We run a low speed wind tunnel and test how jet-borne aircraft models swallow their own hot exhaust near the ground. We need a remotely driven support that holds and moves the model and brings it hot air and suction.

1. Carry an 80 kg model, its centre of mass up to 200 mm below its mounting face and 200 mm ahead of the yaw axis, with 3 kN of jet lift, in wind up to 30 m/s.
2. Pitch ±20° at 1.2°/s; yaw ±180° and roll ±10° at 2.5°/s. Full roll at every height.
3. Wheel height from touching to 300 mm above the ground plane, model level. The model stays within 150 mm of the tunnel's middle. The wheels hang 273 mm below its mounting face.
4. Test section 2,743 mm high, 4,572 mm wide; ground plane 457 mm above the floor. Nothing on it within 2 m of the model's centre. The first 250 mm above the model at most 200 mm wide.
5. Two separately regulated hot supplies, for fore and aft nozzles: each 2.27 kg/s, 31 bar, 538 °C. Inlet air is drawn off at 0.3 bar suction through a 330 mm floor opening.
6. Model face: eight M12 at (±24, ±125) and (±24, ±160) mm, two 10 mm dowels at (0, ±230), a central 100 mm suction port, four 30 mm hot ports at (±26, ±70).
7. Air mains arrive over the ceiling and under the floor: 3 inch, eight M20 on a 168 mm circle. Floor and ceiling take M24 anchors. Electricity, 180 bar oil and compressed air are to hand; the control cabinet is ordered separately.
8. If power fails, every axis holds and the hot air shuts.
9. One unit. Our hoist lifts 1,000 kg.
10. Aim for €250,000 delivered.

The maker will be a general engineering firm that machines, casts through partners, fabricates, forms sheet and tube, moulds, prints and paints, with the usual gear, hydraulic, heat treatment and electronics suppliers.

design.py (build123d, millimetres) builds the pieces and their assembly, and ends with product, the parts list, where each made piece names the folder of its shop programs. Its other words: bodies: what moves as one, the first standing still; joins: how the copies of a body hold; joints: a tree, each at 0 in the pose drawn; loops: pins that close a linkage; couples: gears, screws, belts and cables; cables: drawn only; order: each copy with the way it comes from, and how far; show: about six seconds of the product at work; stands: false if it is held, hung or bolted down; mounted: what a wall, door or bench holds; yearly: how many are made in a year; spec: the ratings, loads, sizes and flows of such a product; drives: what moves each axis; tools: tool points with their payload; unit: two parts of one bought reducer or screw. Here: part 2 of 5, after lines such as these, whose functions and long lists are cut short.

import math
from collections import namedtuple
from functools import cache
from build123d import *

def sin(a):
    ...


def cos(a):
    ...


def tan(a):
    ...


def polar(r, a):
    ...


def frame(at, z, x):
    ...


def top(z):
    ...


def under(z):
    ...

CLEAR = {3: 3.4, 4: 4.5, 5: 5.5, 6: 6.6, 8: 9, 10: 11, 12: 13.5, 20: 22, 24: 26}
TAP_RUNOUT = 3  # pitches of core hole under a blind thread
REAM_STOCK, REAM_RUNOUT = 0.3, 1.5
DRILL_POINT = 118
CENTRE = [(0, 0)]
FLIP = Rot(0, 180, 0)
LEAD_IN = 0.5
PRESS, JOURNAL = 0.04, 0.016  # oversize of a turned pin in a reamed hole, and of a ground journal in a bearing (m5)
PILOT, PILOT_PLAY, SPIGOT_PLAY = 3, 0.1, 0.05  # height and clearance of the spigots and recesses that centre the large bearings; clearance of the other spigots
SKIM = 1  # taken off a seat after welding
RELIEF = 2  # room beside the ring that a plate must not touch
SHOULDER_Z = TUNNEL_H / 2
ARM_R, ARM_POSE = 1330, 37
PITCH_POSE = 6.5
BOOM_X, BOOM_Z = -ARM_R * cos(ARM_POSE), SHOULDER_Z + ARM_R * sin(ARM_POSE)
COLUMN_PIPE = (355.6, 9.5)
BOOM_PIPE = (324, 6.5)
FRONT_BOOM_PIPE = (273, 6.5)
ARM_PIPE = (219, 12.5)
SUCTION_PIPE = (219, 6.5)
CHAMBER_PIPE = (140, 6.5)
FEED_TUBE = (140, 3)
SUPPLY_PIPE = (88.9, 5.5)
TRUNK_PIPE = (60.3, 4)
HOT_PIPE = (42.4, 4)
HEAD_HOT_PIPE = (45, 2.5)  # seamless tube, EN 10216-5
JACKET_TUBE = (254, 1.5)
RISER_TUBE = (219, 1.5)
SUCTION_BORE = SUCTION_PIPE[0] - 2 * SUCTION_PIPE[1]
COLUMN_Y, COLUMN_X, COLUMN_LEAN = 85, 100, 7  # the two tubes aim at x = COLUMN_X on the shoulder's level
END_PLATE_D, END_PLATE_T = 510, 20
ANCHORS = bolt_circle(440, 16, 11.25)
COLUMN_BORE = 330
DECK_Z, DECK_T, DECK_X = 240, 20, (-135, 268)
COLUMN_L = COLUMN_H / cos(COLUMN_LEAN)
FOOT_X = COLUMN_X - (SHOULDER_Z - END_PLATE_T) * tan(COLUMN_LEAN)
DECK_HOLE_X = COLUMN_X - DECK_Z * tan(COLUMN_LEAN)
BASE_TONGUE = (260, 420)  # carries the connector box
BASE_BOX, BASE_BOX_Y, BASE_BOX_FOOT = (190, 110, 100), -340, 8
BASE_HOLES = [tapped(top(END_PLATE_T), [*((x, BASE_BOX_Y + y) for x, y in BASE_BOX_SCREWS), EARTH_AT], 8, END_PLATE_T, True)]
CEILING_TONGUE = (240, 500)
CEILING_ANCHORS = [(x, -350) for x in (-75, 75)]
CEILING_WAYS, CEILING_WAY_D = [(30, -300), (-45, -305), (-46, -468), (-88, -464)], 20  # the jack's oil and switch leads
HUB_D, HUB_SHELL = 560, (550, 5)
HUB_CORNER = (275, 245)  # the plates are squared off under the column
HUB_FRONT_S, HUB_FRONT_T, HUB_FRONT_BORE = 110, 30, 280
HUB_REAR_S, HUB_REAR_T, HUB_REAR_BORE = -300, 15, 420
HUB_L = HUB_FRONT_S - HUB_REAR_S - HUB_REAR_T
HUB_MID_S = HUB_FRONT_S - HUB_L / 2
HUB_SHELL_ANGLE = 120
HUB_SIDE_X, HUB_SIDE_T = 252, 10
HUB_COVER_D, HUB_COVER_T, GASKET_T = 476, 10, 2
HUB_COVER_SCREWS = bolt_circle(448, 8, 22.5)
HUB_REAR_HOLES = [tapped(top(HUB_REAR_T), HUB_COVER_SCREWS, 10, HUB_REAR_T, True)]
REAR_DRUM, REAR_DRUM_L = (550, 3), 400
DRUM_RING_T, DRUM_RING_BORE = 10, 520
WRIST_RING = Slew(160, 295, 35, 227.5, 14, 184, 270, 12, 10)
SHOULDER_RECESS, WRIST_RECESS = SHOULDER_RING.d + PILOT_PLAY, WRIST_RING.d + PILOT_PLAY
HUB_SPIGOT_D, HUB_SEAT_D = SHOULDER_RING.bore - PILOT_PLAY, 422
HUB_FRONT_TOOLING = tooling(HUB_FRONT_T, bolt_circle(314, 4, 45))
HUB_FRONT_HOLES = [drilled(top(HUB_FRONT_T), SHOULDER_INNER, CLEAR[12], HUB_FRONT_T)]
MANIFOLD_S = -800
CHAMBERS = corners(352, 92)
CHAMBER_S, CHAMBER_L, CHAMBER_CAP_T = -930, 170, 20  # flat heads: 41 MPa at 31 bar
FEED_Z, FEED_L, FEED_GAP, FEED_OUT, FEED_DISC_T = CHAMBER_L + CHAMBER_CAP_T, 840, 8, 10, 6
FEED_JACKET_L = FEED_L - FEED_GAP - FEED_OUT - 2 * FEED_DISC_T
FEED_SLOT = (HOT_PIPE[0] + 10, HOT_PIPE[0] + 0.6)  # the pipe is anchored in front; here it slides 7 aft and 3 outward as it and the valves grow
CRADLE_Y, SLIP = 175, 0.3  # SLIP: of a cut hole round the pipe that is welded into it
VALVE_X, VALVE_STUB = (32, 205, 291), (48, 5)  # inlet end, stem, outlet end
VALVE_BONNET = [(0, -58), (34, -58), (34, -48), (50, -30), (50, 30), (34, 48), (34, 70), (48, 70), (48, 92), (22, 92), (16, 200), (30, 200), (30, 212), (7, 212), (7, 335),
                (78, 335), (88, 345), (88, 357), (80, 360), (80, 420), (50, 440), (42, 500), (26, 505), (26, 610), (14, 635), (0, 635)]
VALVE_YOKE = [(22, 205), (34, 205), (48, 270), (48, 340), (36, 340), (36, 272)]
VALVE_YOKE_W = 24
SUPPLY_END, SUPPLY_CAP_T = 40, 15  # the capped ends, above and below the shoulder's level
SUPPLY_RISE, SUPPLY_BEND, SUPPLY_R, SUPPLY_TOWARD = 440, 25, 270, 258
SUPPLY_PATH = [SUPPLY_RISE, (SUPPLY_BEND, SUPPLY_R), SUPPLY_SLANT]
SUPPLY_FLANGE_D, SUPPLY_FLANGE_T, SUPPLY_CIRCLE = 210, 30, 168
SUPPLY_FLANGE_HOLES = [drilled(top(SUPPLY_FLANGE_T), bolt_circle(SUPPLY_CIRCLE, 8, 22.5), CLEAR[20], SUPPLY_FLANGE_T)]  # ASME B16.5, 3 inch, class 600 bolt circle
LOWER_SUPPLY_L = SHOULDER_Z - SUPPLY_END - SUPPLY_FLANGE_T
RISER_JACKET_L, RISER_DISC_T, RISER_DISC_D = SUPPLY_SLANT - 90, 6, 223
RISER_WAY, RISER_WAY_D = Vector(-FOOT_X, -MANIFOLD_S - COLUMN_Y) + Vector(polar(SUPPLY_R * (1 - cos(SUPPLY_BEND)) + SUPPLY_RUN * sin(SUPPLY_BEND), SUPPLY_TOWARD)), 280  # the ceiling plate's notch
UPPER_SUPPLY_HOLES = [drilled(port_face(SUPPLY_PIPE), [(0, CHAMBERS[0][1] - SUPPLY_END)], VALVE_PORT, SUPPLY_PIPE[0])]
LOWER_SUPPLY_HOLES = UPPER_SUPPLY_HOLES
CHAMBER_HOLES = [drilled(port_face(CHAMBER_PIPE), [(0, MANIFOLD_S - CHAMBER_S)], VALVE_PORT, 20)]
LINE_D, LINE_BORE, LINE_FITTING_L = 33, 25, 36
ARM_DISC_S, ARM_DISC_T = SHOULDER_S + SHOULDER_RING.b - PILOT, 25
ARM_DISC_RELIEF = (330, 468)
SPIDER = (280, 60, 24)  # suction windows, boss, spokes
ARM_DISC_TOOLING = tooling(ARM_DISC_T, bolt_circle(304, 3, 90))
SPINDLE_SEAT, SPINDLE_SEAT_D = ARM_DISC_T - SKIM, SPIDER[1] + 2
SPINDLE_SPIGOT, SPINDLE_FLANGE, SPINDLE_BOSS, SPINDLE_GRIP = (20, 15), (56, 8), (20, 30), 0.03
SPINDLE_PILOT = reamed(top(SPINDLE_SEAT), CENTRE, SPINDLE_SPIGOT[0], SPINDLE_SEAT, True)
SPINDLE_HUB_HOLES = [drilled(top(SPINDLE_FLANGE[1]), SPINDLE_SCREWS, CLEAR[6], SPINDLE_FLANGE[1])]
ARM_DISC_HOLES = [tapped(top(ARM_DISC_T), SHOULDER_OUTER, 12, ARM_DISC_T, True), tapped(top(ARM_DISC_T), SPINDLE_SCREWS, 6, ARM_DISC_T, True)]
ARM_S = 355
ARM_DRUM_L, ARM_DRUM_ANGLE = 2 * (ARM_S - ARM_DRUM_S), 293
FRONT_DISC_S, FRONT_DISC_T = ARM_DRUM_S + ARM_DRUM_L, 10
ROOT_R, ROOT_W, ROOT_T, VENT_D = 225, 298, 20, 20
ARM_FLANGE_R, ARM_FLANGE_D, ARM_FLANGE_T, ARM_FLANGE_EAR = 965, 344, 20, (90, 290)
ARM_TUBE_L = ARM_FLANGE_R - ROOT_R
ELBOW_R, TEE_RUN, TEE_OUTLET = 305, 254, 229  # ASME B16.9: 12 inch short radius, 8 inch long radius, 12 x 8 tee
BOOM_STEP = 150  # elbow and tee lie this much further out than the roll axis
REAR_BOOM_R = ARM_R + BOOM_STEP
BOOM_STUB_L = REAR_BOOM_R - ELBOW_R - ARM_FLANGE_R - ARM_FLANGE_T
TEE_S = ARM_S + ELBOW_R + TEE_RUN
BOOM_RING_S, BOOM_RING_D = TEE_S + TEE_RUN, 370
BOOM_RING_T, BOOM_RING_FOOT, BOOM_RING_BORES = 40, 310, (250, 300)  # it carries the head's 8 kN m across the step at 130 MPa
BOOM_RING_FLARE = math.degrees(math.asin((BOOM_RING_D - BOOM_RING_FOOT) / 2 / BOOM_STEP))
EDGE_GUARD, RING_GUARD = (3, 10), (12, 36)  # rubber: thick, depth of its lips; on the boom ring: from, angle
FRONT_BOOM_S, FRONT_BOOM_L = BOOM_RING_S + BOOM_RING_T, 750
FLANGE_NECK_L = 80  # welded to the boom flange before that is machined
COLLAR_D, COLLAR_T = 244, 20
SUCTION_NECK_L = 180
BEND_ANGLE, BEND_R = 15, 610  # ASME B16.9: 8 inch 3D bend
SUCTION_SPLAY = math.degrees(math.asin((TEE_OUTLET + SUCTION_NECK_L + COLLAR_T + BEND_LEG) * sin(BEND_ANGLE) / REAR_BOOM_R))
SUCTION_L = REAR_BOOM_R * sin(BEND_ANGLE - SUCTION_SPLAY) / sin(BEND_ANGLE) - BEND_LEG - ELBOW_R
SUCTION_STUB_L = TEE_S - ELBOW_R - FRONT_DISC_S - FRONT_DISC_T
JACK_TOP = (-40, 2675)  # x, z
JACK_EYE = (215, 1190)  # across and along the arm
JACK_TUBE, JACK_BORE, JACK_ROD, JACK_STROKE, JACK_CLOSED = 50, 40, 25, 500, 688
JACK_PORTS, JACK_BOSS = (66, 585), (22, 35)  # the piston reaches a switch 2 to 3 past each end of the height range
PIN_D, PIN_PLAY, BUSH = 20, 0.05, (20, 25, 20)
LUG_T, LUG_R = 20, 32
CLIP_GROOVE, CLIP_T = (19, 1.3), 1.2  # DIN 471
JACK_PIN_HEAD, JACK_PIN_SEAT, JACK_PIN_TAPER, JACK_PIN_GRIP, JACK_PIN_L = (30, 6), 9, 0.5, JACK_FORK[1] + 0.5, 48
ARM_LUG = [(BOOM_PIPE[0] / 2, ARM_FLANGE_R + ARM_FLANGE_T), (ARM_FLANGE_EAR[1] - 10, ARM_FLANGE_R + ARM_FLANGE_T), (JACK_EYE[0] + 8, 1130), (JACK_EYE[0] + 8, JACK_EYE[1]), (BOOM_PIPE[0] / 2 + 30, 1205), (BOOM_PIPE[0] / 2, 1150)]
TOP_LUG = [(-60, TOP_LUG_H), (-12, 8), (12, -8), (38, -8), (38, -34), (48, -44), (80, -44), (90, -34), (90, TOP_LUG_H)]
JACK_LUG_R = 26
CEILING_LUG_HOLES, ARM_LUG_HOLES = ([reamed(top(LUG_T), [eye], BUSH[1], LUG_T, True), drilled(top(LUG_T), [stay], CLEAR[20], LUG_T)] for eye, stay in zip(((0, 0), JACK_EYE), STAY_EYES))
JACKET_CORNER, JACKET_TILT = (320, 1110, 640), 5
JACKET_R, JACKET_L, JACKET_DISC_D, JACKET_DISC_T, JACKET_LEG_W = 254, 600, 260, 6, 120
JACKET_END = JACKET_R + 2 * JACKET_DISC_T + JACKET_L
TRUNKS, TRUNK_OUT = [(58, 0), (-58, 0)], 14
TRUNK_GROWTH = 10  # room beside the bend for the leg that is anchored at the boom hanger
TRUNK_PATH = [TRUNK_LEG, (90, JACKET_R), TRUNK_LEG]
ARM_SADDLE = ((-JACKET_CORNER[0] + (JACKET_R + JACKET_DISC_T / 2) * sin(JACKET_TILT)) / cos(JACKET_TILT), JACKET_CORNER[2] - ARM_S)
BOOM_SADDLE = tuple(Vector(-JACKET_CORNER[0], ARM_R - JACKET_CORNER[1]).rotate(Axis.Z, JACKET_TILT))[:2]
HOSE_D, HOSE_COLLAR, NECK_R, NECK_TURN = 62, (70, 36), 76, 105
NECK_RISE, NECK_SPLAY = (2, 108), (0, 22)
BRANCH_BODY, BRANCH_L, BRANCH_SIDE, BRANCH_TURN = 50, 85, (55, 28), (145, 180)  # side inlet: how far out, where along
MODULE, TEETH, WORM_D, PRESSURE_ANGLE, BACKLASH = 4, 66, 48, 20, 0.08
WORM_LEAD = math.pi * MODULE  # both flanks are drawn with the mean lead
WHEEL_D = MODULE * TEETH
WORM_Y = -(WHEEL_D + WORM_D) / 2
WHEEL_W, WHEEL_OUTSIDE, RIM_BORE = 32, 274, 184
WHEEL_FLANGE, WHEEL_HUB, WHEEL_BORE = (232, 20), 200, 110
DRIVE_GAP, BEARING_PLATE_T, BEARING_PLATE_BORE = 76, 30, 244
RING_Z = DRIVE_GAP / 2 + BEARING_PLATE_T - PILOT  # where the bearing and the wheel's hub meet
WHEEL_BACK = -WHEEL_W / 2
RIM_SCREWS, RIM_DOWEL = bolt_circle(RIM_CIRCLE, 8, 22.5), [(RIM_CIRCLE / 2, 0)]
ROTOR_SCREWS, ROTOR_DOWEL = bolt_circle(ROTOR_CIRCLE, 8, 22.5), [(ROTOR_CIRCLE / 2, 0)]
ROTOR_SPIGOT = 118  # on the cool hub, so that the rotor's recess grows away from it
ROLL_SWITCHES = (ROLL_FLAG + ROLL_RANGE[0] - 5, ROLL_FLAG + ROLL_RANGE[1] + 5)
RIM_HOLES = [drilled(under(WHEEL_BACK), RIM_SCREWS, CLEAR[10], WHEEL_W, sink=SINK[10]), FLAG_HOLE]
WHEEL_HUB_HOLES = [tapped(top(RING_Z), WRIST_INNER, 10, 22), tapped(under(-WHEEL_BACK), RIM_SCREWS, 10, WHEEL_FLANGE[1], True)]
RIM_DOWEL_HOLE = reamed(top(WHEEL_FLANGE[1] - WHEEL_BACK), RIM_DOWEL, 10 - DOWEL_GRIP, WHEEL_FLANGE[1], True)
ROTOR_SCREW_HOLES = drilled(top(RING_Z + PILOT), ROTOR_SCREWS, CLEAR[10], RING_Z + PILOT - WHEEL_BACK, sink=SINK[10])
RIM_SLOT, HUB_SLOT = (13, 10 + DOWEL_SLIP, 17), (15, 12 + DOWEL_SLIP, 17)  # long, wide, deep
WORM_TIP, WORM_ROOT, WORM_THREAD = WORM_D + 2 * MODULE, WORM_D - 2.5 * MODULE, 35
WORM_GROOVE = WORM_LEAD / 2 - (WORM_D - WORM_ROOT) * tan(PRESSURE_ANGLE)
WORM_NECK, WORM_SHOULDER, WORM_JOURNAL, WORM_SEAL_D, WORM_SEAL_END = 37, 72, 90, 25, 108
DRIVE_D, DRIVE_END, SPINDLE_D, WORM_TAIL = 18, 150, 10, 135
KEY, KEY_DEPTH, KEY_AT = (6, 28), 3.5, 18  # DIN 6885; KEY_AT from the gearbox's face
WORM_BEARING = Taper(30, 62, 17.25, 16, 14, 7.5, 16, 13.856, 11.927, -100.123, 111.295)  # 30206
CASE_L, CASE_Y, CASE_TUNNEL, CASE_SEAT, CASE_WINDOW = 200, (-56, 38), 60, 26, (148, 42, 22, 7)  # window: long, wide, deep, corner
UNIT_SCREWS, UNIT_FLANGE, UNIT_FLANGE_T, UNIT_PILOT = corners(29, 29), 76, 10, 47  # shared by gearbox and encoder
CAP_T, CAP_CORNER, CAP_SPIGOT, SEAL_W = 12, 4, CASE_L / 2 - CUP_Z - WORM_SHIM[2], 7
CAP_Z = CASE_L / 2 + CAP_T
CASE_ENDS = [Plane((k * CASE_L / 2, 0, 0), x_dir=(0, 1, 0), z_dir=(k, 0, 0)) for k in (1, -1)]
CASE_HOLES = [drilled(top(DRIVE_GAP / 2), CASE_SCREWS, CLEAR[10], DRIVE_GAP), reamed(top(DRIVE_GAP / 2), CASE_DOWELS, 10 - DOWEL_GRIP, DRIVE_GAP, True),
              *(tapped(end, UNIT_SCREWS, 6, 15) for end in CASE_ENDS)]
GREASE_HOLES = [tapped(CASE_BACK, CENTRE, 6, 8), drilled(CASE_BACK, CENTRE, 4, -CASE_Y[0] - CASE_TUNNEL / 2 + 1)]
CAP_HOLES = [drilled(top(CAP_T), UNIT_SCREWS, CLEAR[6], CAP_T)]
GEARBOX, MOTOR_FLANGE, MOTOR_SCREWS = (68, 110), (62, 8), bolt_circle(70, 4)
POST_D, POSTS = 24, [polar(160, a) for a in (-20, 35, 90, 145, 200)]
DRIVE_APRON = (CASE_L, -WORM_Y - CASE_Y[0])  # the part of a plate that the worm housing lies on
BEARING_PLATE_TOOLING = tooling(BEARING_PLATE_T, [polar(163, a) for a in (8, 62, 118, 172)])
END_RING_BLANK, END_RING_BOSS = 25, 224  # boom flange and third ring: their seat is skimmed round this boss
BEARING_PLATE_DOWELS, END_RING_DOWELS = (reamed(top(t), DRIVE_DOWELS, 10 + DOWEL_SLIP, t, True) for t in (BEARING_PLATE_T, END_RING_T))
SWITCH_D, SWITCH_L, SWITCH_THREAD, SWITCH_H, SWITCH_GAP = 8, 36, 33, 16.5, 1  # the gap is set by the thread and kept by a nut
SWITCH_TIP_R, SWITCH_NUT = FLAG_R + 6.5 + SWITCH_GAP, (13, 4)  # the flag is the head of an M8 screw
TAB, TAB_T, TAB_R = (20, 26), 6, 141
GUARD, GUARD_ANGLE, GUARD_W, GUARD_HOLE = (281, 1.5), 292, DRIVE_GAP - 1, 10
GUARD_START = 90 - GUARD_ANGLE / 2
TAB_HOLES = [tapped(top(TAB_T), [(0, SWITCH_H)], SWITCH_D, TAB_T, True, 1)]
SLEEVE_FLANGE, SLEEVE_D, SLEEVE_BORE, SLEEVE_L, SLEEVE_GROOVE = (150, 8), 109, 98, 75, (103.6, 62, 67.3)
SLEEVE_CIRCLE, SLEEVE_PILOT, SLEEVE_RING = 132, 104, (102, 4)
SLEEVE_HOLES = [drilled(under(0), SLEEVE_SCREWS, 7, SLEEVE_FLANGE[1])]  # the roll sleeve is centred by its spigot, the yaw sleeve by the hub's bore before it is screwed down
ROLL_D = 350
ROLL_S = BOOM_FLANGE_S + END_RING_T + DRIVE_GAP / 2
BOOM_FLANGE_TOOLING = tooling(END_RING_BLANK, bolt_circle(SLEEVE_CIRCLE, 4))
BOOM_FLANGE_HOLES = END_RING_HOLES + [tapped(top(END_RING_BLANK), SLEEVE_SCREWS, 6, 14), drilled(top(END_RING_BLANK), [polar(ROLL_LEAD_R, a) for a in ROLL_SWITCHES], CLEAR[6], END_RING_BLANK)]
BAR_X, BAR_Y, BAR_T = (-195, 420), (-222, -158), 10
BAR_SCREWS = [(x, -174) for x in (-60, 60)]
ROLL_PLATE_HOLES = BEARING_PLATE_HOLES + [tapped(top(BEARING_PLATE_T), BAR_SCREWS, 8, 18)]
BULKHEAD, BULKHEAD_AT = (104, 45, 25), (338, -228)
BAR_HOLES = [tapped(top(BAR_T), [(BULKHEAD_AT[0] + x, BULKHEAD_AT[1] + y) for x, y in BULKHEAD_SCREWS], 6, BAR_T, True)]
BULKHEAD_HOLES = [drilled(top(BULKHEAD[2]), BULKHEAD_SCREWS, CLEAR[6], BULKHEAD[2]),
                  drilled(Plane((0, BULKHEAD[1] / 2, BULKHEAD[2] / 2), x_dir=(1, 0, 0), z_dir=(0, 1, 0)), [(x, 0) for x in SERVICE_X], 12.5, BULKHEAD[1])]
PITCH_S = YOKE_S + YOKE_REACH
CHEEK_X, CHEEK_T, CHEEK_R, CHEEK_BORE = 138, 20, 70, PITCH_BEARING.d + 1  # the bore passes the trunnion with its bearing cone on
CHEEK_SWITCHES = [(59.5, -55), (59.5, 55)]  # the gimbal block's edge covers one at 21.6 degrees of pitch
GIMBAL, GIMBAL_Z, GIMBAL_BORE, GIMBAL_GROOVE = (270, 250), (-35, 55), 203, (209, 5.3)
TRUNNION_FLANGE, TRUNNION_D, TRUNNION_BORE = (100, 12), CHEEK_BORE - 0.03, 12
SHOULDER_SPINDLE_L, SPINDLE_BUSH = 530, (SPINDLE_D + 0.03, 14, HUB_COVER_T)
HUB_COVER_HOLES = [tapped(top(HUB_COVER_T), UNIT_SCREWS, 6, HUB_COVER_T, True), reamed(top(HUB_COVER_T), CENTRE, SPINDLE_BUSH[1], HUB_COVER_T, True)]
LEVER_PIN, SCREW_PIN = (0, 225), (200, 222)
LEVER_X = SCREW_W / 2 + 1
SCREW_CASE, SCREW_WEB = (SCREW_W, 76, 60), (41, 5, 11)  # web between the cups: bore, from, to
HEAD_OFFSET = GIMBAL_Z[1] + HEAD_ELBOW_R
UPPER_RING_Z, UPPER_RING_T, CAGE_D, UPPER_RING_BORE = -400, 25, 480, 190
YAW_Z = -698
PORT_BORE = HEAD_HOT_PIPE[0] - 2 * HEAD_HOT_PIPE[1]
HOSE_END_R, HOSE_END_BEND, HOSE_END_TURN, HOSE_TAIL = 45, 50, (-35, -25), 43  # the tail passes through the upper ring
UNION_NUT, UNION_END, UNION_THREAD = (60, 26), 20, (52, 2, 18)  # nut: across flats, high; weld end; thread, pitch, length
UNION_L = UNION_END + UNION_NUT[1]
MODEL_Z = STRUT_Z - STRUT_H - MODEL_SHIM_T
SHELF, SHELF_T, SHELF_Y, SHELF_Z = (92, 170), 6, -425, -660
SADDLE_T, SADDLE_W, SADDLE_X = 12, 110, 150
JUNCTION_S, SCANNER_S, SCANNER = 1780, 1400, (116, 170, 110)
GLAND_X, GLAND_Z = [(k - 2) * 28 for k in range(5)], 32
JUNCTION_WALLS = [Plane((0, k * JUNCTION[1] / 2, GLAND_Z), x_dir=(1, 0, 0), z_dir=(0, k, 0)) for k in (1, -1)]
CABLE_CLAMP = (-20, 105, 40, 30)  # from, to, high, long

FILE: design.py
GEAR_DOOR = [(-20, -70), (105, -70), (112, -212), (-10, -212)]
WHEELS = [(-635, -224, 52, 19), (212, -242, 62, 27)]  # y, z, diameter, half track

HUB = Pos(0, 0, SHOULDER_Z) * Rot(90, 0, 0)  # y up, z upstream
ARM = HUB * Rot(0, 0, 90 - ARM_POSE)
BOOM = Pos(BOOM_X, 0, BOOM_Z) * Rot(90, 0, 0)
REAR_BOOM = BOOM * Pos(*polar(BOOM_STEP, 180 - ARM_POSE))
JACKET = ARM * Pos(*JACKET_CORNER) * Rot(0, 0, -JACKET_TILT)
ROLL = BOOM * Pos(0, 0, ROLL_S)
YOKE = Pos(BOOM_X, -PITCH_S, BOOM_Z)
PITCHED = YOKE * Rot(-PITCH_POSE, 0, 0)
HEAD = PITCHED * Pos(0, -HEAD_OFFSET, 0)
YAW = HEAD * Pos(0, 0, YAW_Z) * Rot(0, 0, -90)
MODEL = HEAD * Pos(0, 0, MODEL_Z)
WORMS = [ROLL * Pos(0, WORM_Y, 0) * Rot(0, 90, 0), YAW * Pos(0, WORM_Y, 0) * Rot(0, -90, 0)]  # z toward the motor


def point(place, x=0, y=0, z=0):
    return (place * Pos(x, y, z)).position


def way(place, x=0, y=0, z=1):
    return (point(place, x, y, z) - place.position).normalized()


JACK_A, JACK_B = Vector(JACK_TOP[0], -ARM_S, JACK_TOP[1]), point(ARM, *JACK_EYE, ARM_S)
JACK_L = (JACK_B - JACK_A).length
JACK = frame(JACK_A, JACK_B - JACK_A, (0, 1, 0))
SCREW_A, SCREW_B = point(YOKE, 0, *SCREW_PIN), point(PITCHED, 0, *LEVER_PIN)
SCREW_L = (SCREW_B - SCREW_A).length
SCREW = frame(SCREW_A, SCREW_B - SCREW_A, (1, 0, 0))
NUT = SCREW * Pos(0, 0, SCREW_L)
DRIVES = [*(worm * Pos(0, 0, CAP_Z) for worm in WORMS), SCREW * Pos(0, 0, -SCREW_CASE[2] / 2) * Rot(180, 0, 0)]  # gearbox faces of roll, yaw, pitch
MOTORS = [drive * Pos(0, 0, GEARBOX[1]) for drive in DRIVES]
TRUNNIONS = [YOKE * frame((k * (CHEEK_X + CHEEK_T), 0, 0), (k, 0, 0), (0, 1, 0)) for k in (1, -1)]
HUB_COVER = HUB * Pos(0, 0, HUB_REAR_S - GASKET_T) * FLIP
ENCODERS = [*(worm * FLIP * Pos(0, 0, CAP_Z) for worm in WORMS), TRUNNIONS[1] * Pos(0, 0, TRUNNION_FLANGE[1]), HUB_COVER * Pos(0, 0, HUB_COVER_T)]  # roll, yaw (in its cam switch), pitch, height
PIVOTS = [link * frame((k * (LEVER_X + LUG_T), *pin), (k, 0, 0), (0, 1, 0)) for link, pin in ((YOKE, SCREW_PIN), (PITCHED, LEVER_PIN)) for k in (1, -1)]
TABS = [ROLL * Rot(0, 0, a) * frame((TAB_R, 0, -DRIVE_GAP / 2), (1, 0, 0), (0, 1, 0)) for a in ROLL_SWITCHES]
SWITCHES = [*(tab * Pos(0, SWITCH_H, SWITCH_TIP_R - TAB_R) for tab in TABS), *(TRUNNIONS[1] * Pos(x, y, GIMBAL[0] / 2 + SWITCH_GAP - CHEEK_X - CHEEK_T) for x, y in CHEEK_SWITCHES),
            *(JACK * frame((-JACK_BORE / 2 - SWITCH_GAP, 0, z), (-1, 0, 0), (0, 1, 0)) for z in JACK_PORTS)]  # roll, pitch, height: two each
FOOT = Pos(FOOT_X, COLUMN_Y, 0)
BASE_BOX_AT = FOOT * Pos(0, BASE_BOX_Y, END_PLATE_T)
JUNCTION_AT, SCANNER_AT = (BOOM * frame((-SADDLE_X, 0, s), (-1, 0, 0), (0, 0, 1)) for s in (JUNCTION_S, SCANNER_S))
GLANDS = [JUNCTION_AT * wall.location * Pos(x, 0, 0) for wall in JUNCTION_WALLS for x in GLAND_X]
SUPPLY = Pos(0, -MANIFOLD_S, SHOULDER_Z + SUPPLY_END)
CUFF = SUPPLY * Pos(0, 0, SUPPLY_RISE) * Rot(0, 0, SUPPLY_TOWARD)
RISER = CUFF * Pos(SUPPLY_R, 0, 0) * Rot(0, SUPPLY_BEND, 0) * Pos(-SUPPLY_R, 0, 0)
SUCTION = ARM * Rot(0, 0, -SUCTION_SPLAY)
TEE = ARM * Pos(0, REAR_BOOM_R, TEE_S) * Rot(0, 0, BEND_ANGLE - SUCTION_SPLAY - 90)  # x along the outlet
GOOSENECKS = [JACKET * Pos(x, y, JACKET_END + TRUNK_OUT) * Rot(0, 0, ARM_POSE + JACKET_TILT + splay) for (x, y), splay in zip(TRUNKS, NECK_SPLAY)]
BRANCHES = [JACKET * frame((x, -JACKET_END - TRUNK_OUT, 0), (0, -1, 0), (1, 0, 0)) * Rot(0, 0, turn) for (x, y), turn in zip(TRUNKS, BRANCH_TURN)]
ROLL_BAR = ROLL * Pos(0, 0, DRIVE_GAP / 2 + BEARING_PLATE_T)
BULKHEAD_ON = ROLL_BAR * Pos(*BULKHEAD_AT, BAR_T)
HEAD_STUB = HEAD * Pos(0, 0, UPPER_RING_Z + UPPER_RING_T) * Rot(0, 0, -90)
CABLE_CLAMPS = [FOOT * Pos(0, 0, END_PLATE_T) * Rot(0, COLUMN_LEAN, 0) * Pos(-70, -(COLUMN_PIPE[0] + CABLE_CLAMP[2]) / 2, 620),
                ARM * frame(((ARM_PIPE[0] + CABLE_CLAMP[2]) / 2, 560, ARM_S - 20), (0, 1, 0), (0, 0, 1))]
SHELF_AT = HEAD * Pos(0, SHELF_Y, SHELF_Z)

# ================================================================ features that many pieces share
UP = (Align.CENTER, Align.CENTER, Align.MIN)


def revolved(profile, plane=Plane.XZ):
    """A round solid from its half section, (radius, z) point by point."""
    with BuildPart() as part:
        with BuildSketch(plane):
            Polygon(*profile, align=None)
        revolve(axis=Axis(plane.origin, plane.y_dir))
    return part.part


def core(holes):
    """Diameter and full depth of the drill that goes before the tap or reamer."""
    if holes.kind == "tap":
        return round(round((holes.d - holes.pitch + 0.02) / 0.1) * 0.1, 1), holes.depth + TAP_RUNOUT * holes.pitch
    if holes.kind == "ream":
        return round(holes.d) - (REAM_STOCK if holes.d <= 13 else 0.25), holes.depth + REAM_RUNOUT
    return holes.d, holes.depth


def drill(*sets):
    """Cuts sets of holes into the part that is being built."""
    for holes in sets:
        r, (d, deep) = holes.d / 2, core(holes)
        profile = [(0, 0), (r, 0), (r, -holes.depth)]
        if holes.sink:
            profile[1:2] = [(holes.sink[0] / 2, 0), (holes.sink[0] / 2, -holes.sink[1]), (r, -holes.sink[1])]
        if holes.through:
            profile += [(0, -holes.depth)]
        else:
            profile += [(d / 2, -holes.depth), (d / 2, -deep)] * (d < holes.d) + [(0, -deep - d / 2 / tan(DRILL_POINT / 2))]
        hole = revolved(profile)
        add([holes.on.location * Pos(x, y) * hole for x, y in holes.at], mode=Mode.SUBTRACT)


def pierce(at, d):
    """Round holes in the sketch that is being drawn."""
    with Locations(*at):
        Circle(d / 2, mode=Mode.SUBTRACT)


def recess(plane, outside, depth, inside=0):
    """A round or ring-shaped pocket in a face of the part that is being built."""
    add(plane.location * revolved([(inside / 2, 0), (outside / 2, 0), (outside / 2, -depth), (inside / 2, -depth)]), mode=Mode.SUBTRACT)


def slot(plane, at, size):
    """A slot along x in a face of the part that is being built: long, wide, deep."""
    with BuildSketch(plane) as outline:
        with Locations(at):
            SlotOverall(*size[:2])
    extrude(outline.sketch, amount=-size[2], mode=Mode.SUBTRACT)


def plate(outline, t, *sets):
    with BuildPart() as part:
        extrude(outline.sketch, amount=t, dir=(0, 0, 1))
        drill(*sets)
    return part.part


def disc(d, t, *holes):
    """A round plate with cut holes, each given as (places, diameter)."""
    with BuildSketch() as outline:
        Circle(d / 2)
        for at, size in holes:
            pierce(at, size)
    return plate(outline, t)


def ring(d, bore, length, z=0):
    return revolved([(bore / 2, z), (d / 2, z), (d / 2, z + length), (bore / 2, z + length)])


def pipe(size, length, *sets):
    with BuildPart() as part:
        add(ring(size[0], size[0] - 2 * size[1], length))
        drill(*sets)
    return part.part


def elbow(size, radius, angle):
    """It starts along +z and turns toward +x."""
    with BuildPart() as part:
        with BuildSketch():
            Circle(size[0] / 2)
            Circle(size[0] / 2 - size[1], mode=Mode.SUBTRACT)
        revolve(axis=Axis((radius, 0, 0), (0, 1, 0)), revolution_arc=angle)
    return part.part


def bent_pipe(size, path, toward=0, sets=()):
    """Straight, bend, straight: it starts along +z and turns toward that angle from +x."""
    first, (angle, radius), last = path
    with BuildPart() as part:
        with BuildLine(Plane.XZ.rotated((0, 0, toward))):
            leg = Line((0, 0), (0, first))
            bend = RadiusArc((0, first), (radius * (1 - cos(angle)), first + radius * sin(angle)), radius)
            PolarLine(bend @ 1, last, direction=bend % 1)
        with BuildSketch():
            Circle(size[0] / 2)
            Circle(size[0] / 2 - size[1], mode=Mode.SUBTRACT)
        sweep()
        drill(*sets)
    return part.part


def rolled(size, angle, length):
    """A rolled shell about z, from +x anticlockwise."""
    with BuildPart() as part:
        with BuildSketch(Plane.XZ):
            with Locations((size[0] / 2, 0)):
                Rectangle(size[1], length, align=(Align.MAX, Align.MIN))
        revolve(axis=Axis.Z, revolution_arc=angle)
    return part.part


def broken(profile, *which, size=LEAD_IN):
    """A half section with a lead-in chamfer at the corners of these numbers."""
    out = []
    for k, here in enumerate(profile):
        if k in which:
            out += [tuple(Vector(here) + (Vector(profile[(k + step) % len(profile)]) - Vector(here)).normalized() * size)[:2] for step in (-1, 1)]
        else:
            out.append(here)
    return out


def shaft(steps, start):
    """The half section of a stepped shaft from (diameter, end) pairs."""
    profile, z = [(0, start)], start
    for d, end in steps:
        profile += [(d / 2, z), (d / 2, end)]
        z = end
    return profile + [(0, z)]


def turned(profile, *sets):
    with BuildPart() as part:
        add(revolved(profile))
        drill(*sets)
    return part.part


def mouth(plane, d):
    """The lead-in chamfer of a bore."""
    add(plane.location * revolved([(0, 0), (d / 2 + LEAD_IN, 0), (d / 2, -LEAD_IN), (0, -LEAD_IN)]), mode=Mode.SUBTRACT)


# ================================================================ column and hub
def make_column_tube():
    with BuildPart() as part:
        add(ring(COLUMN_PIPE[0], COLUMN_PIPE[0] - 2 * COLUMN_PIPE[1], COLUMN_L + COLUMN_PIPE[0], -COLUMN_PIPE[0] / 2))
        level = (-sin(COLUMN_LEAN), 0, cos(COLUMN_LEAN))
        split(bisect_by=Plane((0, 0, 0), z_dir=level), keep=Keep.TOP)
        split(bisect_by=Plane((0, 0, COLUMN_L), z_dir=level), keep=Keep.BOTTOM)
    return part.part


def make_base_plate():
    with BuildSketch() as outline:
        Circle(END_PLATE_D / 2)
        RectangleRounded(*BASE_TONGUE, 20, align=(Align.CENTER, Align.MAX))
        pierce(CENTRE, COLUMN_BORE)  # the suction leaves through the floor
        pierce(ANCHORS, CLEAR[24])
    return plate(outline, END_PLATE_T, *BASE_HOLES)


def make_ceiling_plate():
    with BuildSketch() as outline:
        Circle(END_PLATE_D / 2)
        RectangleRounded(*CEILING_TONGUE, 30, align=(Align.CENTER, Align.MAX))
        pierce([RISER_WAY], RISER_WAY_D)
        pierce([at for at in ANCHORS + CEILING_ANCHORS if (Vector(at) - RISER_WAY).length > RISER_WAY_D / 2 + CLEAR[24]], CLEAR[24])
        pierce(CEILING_WAYS, CEILING_WAY_D)
    return plate(outline, END_PLATE_T)


def hub_outline():
    Circle(HUB_D / 2)
    RectangleRounded(HUB_CORNER[0], 2 * HUB_CORNER[1], 10, align=(Align.MIN, Align.CENTER))


def cradles():
    RectangleRounded(2 * CHAMBERS[0][0], 2 * CRADLE_Y, 5)
    pierce(CHAMBERS, FEED_TUBE[0] + SLIP)


def hub_front_blank():
    with BuildSketch() as outline:
        hub_outline()
        pierce(CENTRE, HUB_FRONT_BORE)
    return outline


def make_hub_front_plate():
    with BuildPart() as part:
        add(plate(hub_front_blank(), HUB_FRONT_T, HUB_FRONT_TOOLING, *HUB_FRONT_HOLES))
        recess(top(HUB_FRONT_T), 2 * HUB_D, PILOT, HUB_SPIGOT_D)
        recess(top(HUB_FRONT_T), 2 * HUB_D, PILOT + RELIEF, HUB_SEAT_D)
    return part.part


def make_hub_rear_plate():
    with BuildSketch() as outline:
        hub_outline()
        cradles()
        pierce(CENTRE, HUB_REAR_BORE)
    return plate(outline, HUB_REAR_T, *HUB_REAR_HOLES)


def make_hub_deck():
    with BuildSketch() as outline:
        with Locations((DECK_X[0], 0)):
            Rectangle(DECK_X[1] - DECK_X[0], HUB_L, align=(Align.MIN, Align.CENTER))
        pierce([(DECK_HOLE_X, COLUMN_Y + HUB_MID_S)], COLUMN_BORE)
    return plate(outline, DECK_T)


def make_hub_side():
    with BuildSketch() as outline:
        Rectangle(2 * (DECK_Z - DECK_T), HUB_L)
    return plate(outline, HUB_SIDE_T)


def make_hub_shell():
    return rolled(HUB_SHELL, HUB_SHELL_ANGLE, HUB_L)


def make_rear_drum():
    return rolled(REAR_DRUM, 360, REAR_DRUM_L)


def make_drum_ring():
    with BuildSketch() as outline:
        Circle(HUB_D / 2)
        cradles()
        pierce(CENTRE, DRUM_RING_BORE)
    return plate(outline, DRUM_RING_T)


def make_hub_cover():
    with BuildSketch() as outline:
        Circle(HUB_COVER_D / 2)
        pierce(HUB_COVER_SCREWS, CLEAR[10])
    return plate(outline, HUB_COVER_T, *HUB_COVER_HOLES)


def make_hub_gasket():
    return disc(HUB_COVER_D, GASKET_T, (CENTRE, HUB_REAR_BORE), (HUB_COVER_SCREWS, CLEAR[10]))


def jack_lug(shape, eye, holes):
    with BuildSketch() as outline:
        Polygon(*shape, align=None)
        with Locations(eye):
            Circle(JACK_LUG_R)
    return plate(outline, LUG_T, *holes)


def make_ceiling_lug():
    return jack_lug(TOP_LUG, (0, 0), CEILING_LUG_HOLES)


def make_arm_lug():
    return jack_lug(ARM_LUG, JACK_EYE, ARM_LUG_HOLES)


PIN_R = (PIN_D - PIN_PLAY) / 2
JACK_PIN = broken([(0, JACK_PIN_HEAD[1]), (JACK_PIN_HEAD[0] / 2, JACK_PIN_HEAD[1]), (JACK_PIN_HEAD[0] / 2, 0), ((PIN_D + PRESS) / 2, 0), ((PIN_D + PRESS) / 2, -JACK_PIN_SEAT),
                   (PIN_R, -JACK_PIN_SEAT - JACK_PIN_TAPER), (PIN_R, -JACK_PIN_GRIP), (CLIP_GROOVE[0] / 2, -JACK_PIN_GRIP), (CLIP_GROOVE[0] / 2, -JACK_PIN_GRIP - CLIP_GROOVE[1]), (PIN_R, -JACK_PIN_GRIP - CLIP_GROOVE[1]), (PIN_R, -JACK_PIN_L), (0, -JACK_PIN_L)], 1, 10, size=1)


def make_jack_pin():
    return turned(JACK_PIN)


# ================================================================ hot air manifold
def make_upper_supply_pipe():
    return bent_pipe(SUPPLY_PIPE, SUPPLY_PATH, SUPPLY_TOWARD, UPPER_SUPPLY_HOLES)


def make_lower_supply_pipe():
    return pipe(SUPPLY_PIPE, LOWER_SUPPLY_L, *LOWER_SUPPLY_HOLES)


def make_supply_cap():
    return disc(SUPPLY_PIPE[0], SUPPLY_CAP_T)


def make_supply_flange():
    with BuildSketch() as outline:
        Circle(SUPPLY_FLANGE_D / 2)
        pierce(CENTRE, SUPPLY_PIPE[0] - 2 * SUPPLY_PIPE[1])
    return plate(outline, SUPPLY_FLANGE_T, *SUPPLY_FLANGE_HOLES)


def make_riser_disc():
    return disc(RISER_DISC_D, RISER_DISC_T, (CENTRE, SUPPLY_PIPE[0] + SLIP))


def make_riser_jacket():
    return pipe(RISER_TUBE, RISER_JACKET_L)


def make_riser_insulation():
    return ring(RISER_TUBE[0] - 2 * RISER_TUBE[1], SUPPLY_PIPE[0], RISER_JACKET_L)


def make_riser_cuff():
    return elbow(RISER_TUBE, SUPPLY_R, SUPPLY_BEND)


def make_cuff_insulation():
    outside = RISER_TUBE[0] - 2 * RISER_TUBE[1]
    return elbow((outside, (outside - SUPPLY_PIPE[0]) / 2), SUPPLY_R, SUPPLY_BEND)


def make_chamber_tube():
    return pipe(CHAMBER_PIPE, CHAMBER_L, *CHAMBER_HOLES)


def make_chamber_cap():
    return disc(CHAMBER_PIPE[0], CHAMBER_CAP_T)


def make_chamber_head():
    return disc(CHAMBER_PIPE[0], CHAMBER_CAP_T, (CENTRE, HOT_PIPE[0] - 2 * HOT_PIPE[1]))


def make_feed_pipe():
    return pipe(HOT_PIPE, FEED_L)


def make_feed_jacket():
    return pipe(FEED_TUBE, FEED_JACKET_L)


def make_feed_insulation():
    return ring(FEED_TUBE[0] - 2 * FEED_TUBE[1], HOT_PIPE[0], FEED_JACKET_L)


def make_feed_anchor():
    return disc(FEED_TUBE[0], FEED_DISC_T, (CENTRE, HOT_PIPE[0] + SLIP))


def make_feed_guide():
    with BuildSketch() as outline:
        Circle(FEED_TUBE[0] / 2)
        SlotOverall(*FEED_SLOT, mode=Mode.SUBTRACT)
    return plate(outline, FEED_DISC_T)


def make_line_fitting():
    with BuildPart() as part:
        add(revolved(shaft([(HOT_PIPE[0], 8), (LINE_D + 6, LINE_FITTING_L)], 0)))
        with BuildSketch(top(8)):
            RegularPolygon(23, 6, major_radius=False)
        extrude(amount=14)
        Cylinder(LINE_BORE / 2, LINE_FITTING_L, align=UP, mode=Mode.SUBTRACT)
    return part.part


def make_control_valve():
    """Globe valve with weld ends, drawn open: bonnet, yoke, diaphragm case and positioner. The flow runs along x."""
    inlet, stem, outlet = VALVE_X
    along = Plane((inlet - stem, 0, 0), x_dir=(0, 1, 0), z_dir=(1, 0, 0))
    with BuildPart() as part:
        add(revolved(VALVE_BONNET))
        with BuildSketch(Plane.XZ):
            Polygon(*VALVE_YOKE, align=None)
            mirror(about=Plane.YZ)
        extrude(amount=VALVE_YOKE_W / 2, both=True)
        with BuildSketch(along):
            Circle(VALVE_STUB[0] / 2)
        extrude(amount=outlet - inlet)
        with BuildSketch(along):
            Circle(VALVE_STUB[0] / 2 - VALVE_STUB[1])
        extrude(amount=outlet - inlet, mode=Mode.SUBTRACT)
    return part.part


# ================================================================ arm and boom
def arm_disc_blank():
    with BuildSketch() as outline:
        Circle(HUB_D / 2)
        pierce(CENTRE, SPIDER[0])
        Circle(SPIDER[1] / 2)
        with PolarLocations(0, 3, 90):
            Rectangle(SPIDER[0] / 2 + 10, SPIDER[2], align=(Align.MIN, Align.CENTER))
    return outline


def make_arm_disc():
    with BuildPart() as part:
        add(plate(arm_disc_blank(), ARM_DISC_T, ARM_DISC_TOOLING, *ARM_DISC_HOLES, SPINDLE_PILOT))
        recess(top(ARM_DISC_T), SPINDLE_SEAT_D, SKIM)
        recess(top(ARM_DISC_T), SHOULDER_RECESS, PILOT, ARM_DISC_RELIEF[0])
        recess(top(ARM_DISC_T), ARM_DISC_RELIEF[1], PILOT + RELIEF, ARM_DISC_RELIEF[0])
    return part.part

def make_arm_drum():
    return rolled(HUB_SHELL, ARM_DRUM_ANGLE, ARM_DRUM_L)


def make_shoulder_disc():
    return disc(HUB_D, FRONT_DISC_T, (CENTRE, SUCTION_BORE))


def make_root_plate():
    with BuildSketch() as outline:
        Rectangle(ROOT_W, ARM_DRUM_L)
        pierce(CENTRE, VENT_D)
    return plate(outline, ROOT_T)


def make_arm_tube():
    return pipe(ARM_PIPE, ARM_TUBE_L)


def make_arm_flange():
    with BuildSketch() as outline:
        Circle(ARM_FLANGE_D / 2)
        RectangleRounded(ARM_FLANGE_EAR[1], ARM_FLANGE_EAR[0], 20, align=(Align.MIN, Align.CENTER))
    return plate(outline, ARM_FLANGE_T)


def make_boom_stub():
    return pipe(BOOM_PIPE, BOOM_STUB_L)


def make_boom_elbow():
    return elbow(BOOM_PIPE, ELBOW_R, 90)


def make_boom_tee():
    with BuildPart() as part:
        for wall, mode in ((0, Mode.ADD), (1, Mode.SUBTRACT)):
            Cylinder(BOOM_PIPE[0] / 2 - wall * BOOM_PIPE[1], 2 * TEE_RUN, rotation=(0, 0, 180), mode=mode)
            Cylinder(SUCTION_PIPE[0] / 2 - wall * SUCTION_PIPE[1], TEE_OUTLET, rotation=(0, 90, 0), align=UP, mode=mode)
    return part.part


def make_boom_ring():
    """The front boom stands on its origin, the tee further along y; the suction passes where their bores overlap."""
    foot, head = Vector(polar(BOOM_RING_FOOT / 2, -BOOM_RING_FLARE)), Vector(0, BOOM_STEP) + Vector(polar(BOOM_RING_D / 2, -BOOM_RING_FLARE))
    with BuildSketch() as window:
        Circle(BOOM_RING_BORES[0] / 2)
        with Locations((0, BOOM_STEP)):
            Circle(BOOM_RING_BORES[1] / 2, mode=Mode.INTERSECT)
        fillet(window.vertices().filter_by(lambda corner: 0 < corner.Y < BOOM_STEP), BOOM_RING_T / 2)
    with BuildSketch() as outline:
        with BuildLine():
            Line(foot, head)
            ThreePointArc(head, (0, BOOM_STEP + BOOM_RING_D / 2), (-head.X, head.Y))
            Line((-head.X, head.Y), (-foot.X, foot.Y))
            ThreePointArc((-foot.X, foot.Y), (0, -BOOM_RING_FOOT / 2), foot)
        make_face()
        add(window.sketch, mode=Mode.SUBTRACT)
    return plate(outline, BOOM_RING_T)


def edge_guard_section(edge, t):
    """Rubber round the edge of a plate this thick, with a lip on each face."""
    wall, lip = EDGE_GUARD
    return [(edge - lip, -wall), (edge + wall, -wall), (edge + wall, t + wall), (edge - lip, t + wall), (edge - lip, t), (edge, t), (edge, 0), (edge - lip, 0)]


def make_ring_edge_guard():
    with BuildPart() as part:
        with BuildSketch(Plane.XZ):
            Polygon(*edge_guard_section(BOOM_RING_D / 2, BOOM_RING_T), align=None)
        revolve(axis=Axis.Z, revolution_arc=RING_GUARD[1])
    return part.part


def make_front_boom():
    return pipe(FRONT_BOOM_PIPE, FRONT_BOOM_L)


def make_flange_neck():
    return pipe(FRONT_BOOM_PIPE, FLANGE_NECK_L)


def make_suction_stub():
    return pipe(SUCTION_PIPE, SUCTION_STUB_L)


def make_suction_elbow():
    return elbow(SUCTION_PIPE, ELBOW_R, 90)


def make_suction_pipe():
    return pipe(SUCTION_PIPE, SUCTION_L)


def make_suction_bend():
    return elbow(SUCTION_PIPE, BEND_R, BEND_ANGLE)


def make_suction_collar():
    return disc(COLLAR_D, COLLAR_T, (CENTRE, SUCTION_BORE))


def make_suction_neck():
    return pipe(SUCTION_PIPE, SUCTION_NECK_L)


SPINDLE_HUB_BORE = SPINDLE_D - SPINDLE_GRIP
SPINDLE_HUB = broken([(SPINDLE_HUB_BORE / 2, -SPINDLE_SPIGOT[1]), *shaft([(SPINDLE_SPIGOT[0] - SPIGOT_PLAY, 0), SPINDLE_FLANGE, SPINDLE_BOSS], -SPINDLE_SPIGOT[1])[1:-1],
                      (SPINDLE_HUB_BORE / 2, SPINDLE_BOSS[1])], 1, 4, 6)


def make_spindle_hub():
    return turned(SPINDLE_HUB, *SPINDLE_HUB_HOLES)


def make_shoulder_spindle():
    return make_dowel(SPINDLE_D, SHOULDER_SPINDLE_L)


def make_trunk_pipe():
    return bent_pipe(TRUNK_PIPE, TRUNK_PATH)


def make_jacket_tube():
    return pipe(JACKET_TUBE, JACKET_L)


def jacket_disc(saddle=None, d=0, room=SLIP):
    with BuildSketch() as outline:
        Circle(JACKET_DISC_D / 2)
        if saddle:
            Rectangle(math.hypot(*saddle), JACKET_LEG_W, rotation=math.degrees(math.atan2(saddle[1], saddle[0])), align=(Align.MIN, Align.CENTER))
            pierce([saddle], d)
        pierce(TRUNKS, TRUNK_PIPE[0] + room)
    return plate(outline, JACKET_DISC_T)


def make_jacket_disc():
    return jacket_disc()


def make_arm_hanger():
    return jacket_disc(ARM_SADDLE, ARM_PIPE[0] + 1.6, 2 * TRUNK_GROWTH)


def make_boom_hanger():
    return jacket_disc(BOOM_SADDLE, FRONT_BOOM_PIPE[0] + SLIP)


def make_jacket_elbow_half():
    with BuildPart() as part:
        add(elbow(JACKET_TUBE, JACKET_R, 90))
        split(bisect_by=Plane.XZ)
    return part.part


def make_trunk_insulation():
    return disc(JACKET_TUBE[0] - 2 * JACKET_TUBE[1], JACKET_L, (TRUNKS, TRUNK_PIPE[0]))


def make_bend_insulation(side):
    """The half inside the bend (1) or outside it (-1)."""
    with BuildPart() as part:
        with BuildSketch():
            Circle(JACKET_TUBE[0] / 2 - JACKET_TUBE[1])
            pierce([(y, x) for x, y in TRUNKS], TRUNK_PIPE[0])
            split(bisect_by=Plane.YZ, keep=Keep.TOP if side > 0 else Keep.BOTTOM)
        revolve(axis=Axis((JACKET_R, 0, 0), (0, 1, 0)), revolution_arc=90)
    return part.part


def turn(radius, angle):
    """Where a bend that starts along +z and turns toward +x comes out."""
    return Pos(radius, 0, 0) * Rot(0, angle, 0) * Pos(-radius, 0, 0)


def neck_top(rise):
    return turn(NECK_R, 90) * Pos(0, 0, rise) * Rot(0, 0, 180)


def make_gooseneck(rise):
    with BuildPart() as part:
        add(elbow(TRUNK_PIPE, NECK_R, 90))
        add(turn(NECK_R, 90) * pipe(TRUNK_PIPE, rise))
        add(neck_top(rise) * elbow(TRUNK_PIPE, NECK_R, NECK_TURN))
        add(neck_top(rise) * turn(NECK_R, NECK_TURN) * ring(HOSE_COLLAR[0], TRUNK_PIPE[0] - 2 * TRUNK_PIPE[1], HOSE_COLLAR[1]))
    return part.part


def make_hose_end():
    bore, (d, length) = PORT_BORE / 2, HOSE_COLLAR
    with BuildPart() as part:
        add(elbow(HEAD_HOT_PIPE, HOSE_END_R, HOSE_END_BEND))
        add(ring(HEAD_HOT_PIPE[0], 2 * bore, HOSE_TAIL, -HOSE_TAIL))
        add(ring(UNION_THREAD[0], 2 * bore, UNION_THREAD[2], -HOSE_TAIL - UNION_THREAD[2]))
        add(turn(HOSE_END_R, HOSE_END_BEND) * revolved([(bore, 0), (HEAD_HOT_PIPE[0] / 2 + 1, 0), (d / 2, 12), (d / 2, length), (HOSE_D / 2 - 5, length), (bore, 12)]))
    return part.part


def make_pipe_union():
    """The weld cone and its captive nut are drawn as one"""
    with BuildPart() as part:
        add(pipe(HEAD_HOT_PIPE, UNION_END))
        add(Pos(0, 0, UNION_END) * hexagon(*UNION_NUT, PORT_BORE))
        recess(top(UNION_L), UNION_THREAD[0], UNION_THREAD[2])
    return part.part


def make_line_branch():
    (out, along), nipple = BRANCH_SIDE, LINE_D + 3
    with BuildPart() as part:
        add(revolved(broken(shaft([(TRUNK_PIPE[0], BRANCH_BODY), (nipple, BRANCH_L)], 0), 2, size=8)))
        with Locations((0, 0, along)):
            Cylinder(nipple / 2, out, rotation=(0, 90, 0), align=UP)
            Cylinder(LINE_BORE / 2, out, rotation=(0, 90, 0), align=UP, mode=Mode.SUBTRACT)
        add(revolved(shaft([(TRUNK_PIPE[0] - 2 * TRUNK_PIPE[1], BRANCH_BODY - 9), (LINE_BORE, BRANCH_L)], 0)), mode=Mode.SUBTRACT)
    return part.part


# ================================================================ worm drives
def tooth_gap(z):
    """The room that the worm's thread sweeps in the wheel at this level as the two roll together. It lies toward -y."""
    def flank_point(side, y):
        r, rise = math.hypot(y, z), WORM_LEAD / 2 / math.pi
        x = side * (WORM_LEAD / 4 + BACKLASH / 2 - (r - WORM_D / 2) * tan(PRESSURE_ANGLE)) + rise * math.atan2(z, y)
        contact = (y - WORM_D / 2) / (side * tan(PRESSURE_ANGLE) * y / r + rise * z / r**2)
        return Vector(contact, WORM_Y + y, z).rotate(Axis.Z, math.degrees((x - contact) / (WHEEL_D / 2)))

    root, crest = math.sqrt((WORM_TIP / 2 + MODULE / 2) ** 2 - z**2), -WORM_Y - WHEEL_OUTSIDE / 2
    left, right = ([flank_point(side, root + (crest - root) * k / 4) for k in range(5)] for side in (-1, 1))
    return Wire([Edge.make_spline(left), Edge.make_line(left[-1], right[-1]), Edge.make_spline(right[::-1]), Edge.make_line(right[0], left[0])])


def make_worm_wheel():
    gap = Solid.make_loft([tooth_gap(k * (WHEEL_W + 1) / 4) for k in range(-2, 3)])
    with BuildPart() as part:
        with BuildSketch(Plane.XZ):
            Polygon(*broken([(RIM_BORE / 2, WHEEL_BACK), (WHEEL_OUTSIDE / 2, WHEEL_BACK), (WHEEL_OUTSIDE / 2, -WHEEL_BACK), (RIM_BORE / 2, -WHEEL_BACK)], 0, 3), align=None)
            pierce([(-WORM_Y, 0)], WORM_D - 2 * MODULE)
        revolve(axis=Axis.Z)
        add([Rot(0, 0, 360 * k / TEETH) * gap for k in range(TEETH)], mode=Mode.SUBTRACT, clean=False)
        drill(*RIM_HOLES)
        slot(top(-WHEEL_BACK), RIM_DOWEL[0], RIM_SLOT)
    return part.part


WHEEL_PILOT_R = (WRIST_RING.bore - SPIGOT_PLAY) / 2
WHEEL_HUB_STEPS = [(RIM_BORE - SPIGOT_PLAY, -WHEEL_BACK), (WHEEL_FLANGE[0], WHEEL_FLANGE[1] - WHEEL_BACK), (WHEEL_HUB, RING_Z), (2 * WHEEL_PILOT_R, RING_Z + PILOT)]


def wheel_hub(steps, start):
    """Its half section: a stepped ring with a chamfer on each outer corner."""
    outside = shaft(steps, start)[1:-1]
    profile = [(WHEEL_BORE / 2, start), *outside, (WHEEL_BORE / 2, RING_Z + PILOT)]
    convex = [k for k in range(len(profile)) if (Vector(profile[k]) - Vector(profile[k - 1])).cross(Vector(profile[(k + 1) % len(profile)]) - Vector(profile[k])).Z > 0]
    return broken(profile, *convex)


ROLL_HUB = wheel_hub(WHEEL_HUB_STEPS, WHEEL_BACK)
YAW_HUB = wheel_hub([(ROTOR_SPIGOT - SPIGOT_PLAY, WHEEL_BACK), *WHEEL_HUB_STEPS], WHEEL_BACK - PILOT)


def make_roll_hub():
    return turned(ROLL_HUB, *WHEEL_HUB_HOLES, RIM_DOWEL_HOLE)


def make_yaw_hub():
    with BuildPart() as part:
        add(turned(YAW_HUB, *WHEEL_HUB_HOLES, RIM_DOWEL_HOLE, ROTOR_SCREW_HOLES))
        slot(under(WHEEL_BACK), ROTOR_DOWEL[0], HUB_SLOT)
    return part.part


WORM_BLANK = broken(shaft([(SPINDLE_D, -WORM_SEAL_END), (WORM_SEAL_D, -WORM_JOURNAL), (WORM_BEARING.bore + JOURNAL, -WORM_SHOULDER), (WORM_NECK, -WORM_THREAD), (WORM_TIP, WORM_THREAD), (WORM_NECK, WORM_SHOULDER),
                           (WORM_BEARING.bore + JOURNAL, WORM_JOURNAL), (WORM_SEAL_D, WORM_SEAL_END), (DRIVE_D, DRIVE_END)], -WORM_TAIL), 1, 3, 5, 14, 16, 18)
WORM_KEY_Z = CAP_Z + KEY_AT


def keyway(z):
    with BuildSketch(Plane((DRIVE_D / 2, 0, z), x_dir=(0, 0, 1), z_dir=(1, 0, 0))) as slot:
        SlotOverall(KEY[1], KEY[0])
    extrude(slot.sketch, amount=-KEY_DEPTH, mode=Mode.SUBTRACT)


def make_worm():
    out = WORM_TIP / 2 + 1
    wide = WORM_GROOVE / 2 + (out - WORM_ROOT / 2) * tan(PRESSURE_ANGLE)
    with BuildSketch(Plane.XZ) as section:
        Polygon((WORM_ROOT / 2, -WORM_GROOVE / 2), (out, -wide), (out, wide), (WORM_ROOT / 2, WORM_GROOVE / 2), align=None)
    groove = Solid.sweep(section.sketch.face(), Wire([Edge.make_helix(WORM_LEAD, WORM_LEAD, WORM_D / 2)]), is_frenet=True)
    with BuildPart() as part:
        add(revolved(WORM_BLANK))
        for k in range(-4, 4):
            add(Pos(0, 0, k * WORM_LEAD) * Rot(0, 0, -90) * groove, mode=Mode.SUBTRACT, clean=False)
        keyway(WORM_KEY_Z)
    return part.part


def make_worm_housing():
    with BuildPart() as part:
        with Locations((0, CASE_Y[0], 0)):
            Box(CASE_L, CASE_Y[1] - CASE_Y[0], DRIVE_GAP, align=(Align.CENTER, Align.MIN, Align.CENTER))
        recess(CASE_ENDS[0], CASE_TUNNEL, CASE_L)
        for end in CASE_ENDS:
            recess(end, WORM_BEARING.d, CASE_SEAT)
            mouth(end, WORM_BEARING.d)
        with BuildSketch(Plane.XZ.offset(-CASE_Y[1])):
            RectangleRounded(CASE_WINDOW[0], CASE_WINDOW[1], CASE_WINDOW[3])
        extrude(amount=CASE_WINDOW[2], mode=Mode.SUBTRACT)
        drill(*CASE_HOLES, *GREASE_HOLES)
    return part.part


CAP_SPIGOT_D = WORM_BEARING.d - 0.04


def make_worm_cap():
    with BuildPart() as part:
        with BuildSketch():
            RectangleRounded(UNIT_FLANGE, UNIT_FLANGE, CAP_CORNER)
        extrude(amount=CAP_T)
        add(revolved(broken([(0, 0), (0, -CAP_SPIGOT), (CAP_SPIGOT_D / 2, -CAP_SPIGOT), (CAP_SPIGOT_D / 2, 0)], 2)))
        recess(top(CAP_T), UNIT_PILOT, CAP_T + CAP_SPIGOT)
        mouth(top(CAP_T), UNIT_PILOT)
        drill(*CAP_HOLES)
    return part.part


POST = broken([(CLEAR[12] / 2, 0), (POST_D / 2, 0), (POST_D / 2, DRIVE_GAP), (CLEAR[12] / 2, DRIVE_GAP)], 1, 2)


def make_post():
    return turned(POST)


def make_switch_tab():
    with BuildSketch() as outline:
        Rectangle(*TAB, align=(Align.CENTER, Align.MIN))
    return plate(outline, TAB_T, *TAB_HOLES)


SLEEVE_SPIGOT_R = (SLEEVE_PILOT - SPIGOT_PLAY) / 2
SLEEVE = broken([(SLEEVE_BORE / 2, -PILOT), (SLEEVE_SPIGOT_R, -PILOT), (SLEEVE_SPIGOT_R, 0), (SLEEVE_FLANGE[0] / 2, 0), (SLEEVE_FLANGE[0] / 2, SLEEVE_FLANGE[1]), (SLEEVE_D / 2, SLEEVE_FLANGE[1]),
                 (SLEEVE_D / 2, SLEEVE_GROOVE[1]), (SLEEVE_GROOVE[0] / 2, SLEEVE_GROOVE[1]), (SLEEVE_GROOVE[0] / 2, SLEEVE_GROOVE[2]), (SLEEVE_D / 2, SLEEVE_GROOVE[2]), (SLEEVE_D / 2, SLEEVE_L),
                 (SLEEVE_BORE / 2, SLEEVE_L)], 1, 3, 10, size=0.8)


def make_duct_sleeve():
    return turned(SLEEVE, *SLEEVE_HOLES)


def drive_plate_blank(d, bore):
    with BuildSketch() as outline:
        Circle(d / 2)
        Rectangle(*DRIVE_APRON, align=(Align.CENTER, Align.MAX))
        pierce(CENTRE, bore)
    return outline


def bearing_plate(d, sets):
    with BuildPart() as part:
        add(plate(drive_plate_blank(d, BEARING_PLATE_BORE), BEARING_PLATE_T, BEARING_PLATE_TOOLING, BEARING_PLATE_DOWELS, *sets))
        recess(top(BEARING_PLATE_T), WRIST_RECESS, PILOT)
    return part.part


END_RING_REACH = 2 * math.hypot(DRIVE_APRON[0] / 2, DRIVE_APRON[1]) + 2


def end_ring(d, bore, sets):
    with BuildPart() as part:
        add(plate(drive_plate_blank(d, bore), END_RING_BLANK, END_RING_DOWELS, *sets))
        recess(top(END_RING_BLANK), END_RING_REACH, SKIM, END_RING_BOSS)
    return part.part


# ================================================================ roll joint, yoke and pitch screw
def make_boom_flange():
    return end_ring(ROLL_D, SLEEVE_PILOT, [BOOM_FLANGE_TOOLING, *BOOM_FLANGE_HOLES])


def make_roll_plate():
    return bearing_plate(ROLL_D, ROLL_PLATE_HOLES)


def make_roll_guard():
    with BuildPart() as part:
        add(rolled(GUARD, GUARD_ANGLE, GUARD_W))
        for a in ROLL_SWITCHES:
            recess(Plane((*polar(GUARD[0] / 2, a - GUARD_START), SWITCH_H), z_dir=(*polar(1, a - GUARD_START), 0)), GUARD_HOLE, 3 * GUARD[1])
    return part.part


def make_yaw_guard():
    return rolled(GUARD, GUARD_ANGLE, GUARD_W)


def make_cross_bar():
    with BuildSketch() as outline:
        with Locations((BAR_X[0], BAR_Y[0])):
            RectangleRounded(BAR_X[1] - BAR_X[0], BAR_Y[1] - BAR_Y[0], 4, align=(Align.MIN, Align.MIN))
        pierce(BAR_SCREWS, CLEAR[8])
    return plate(outline, BAR_T, *BAR_HOLES)


def make_bar_edge_guard():
    """Its x points out of the bar's edge."""
    with BuildPart() as part:
        with BuildSketch(Plane.XZ):
            Polygon(*edge_guard_section(0, BAR_T), align=None)
        extrude(amount=BULKHEAD[0] / 2, both=True)
    return part.part


def make_tube_bulkhead():
    with BuildPart() as part:
        Box(*BULKHEAD, align=UP)
        drill(*BULKHEAD_HOLES)
    return part.part
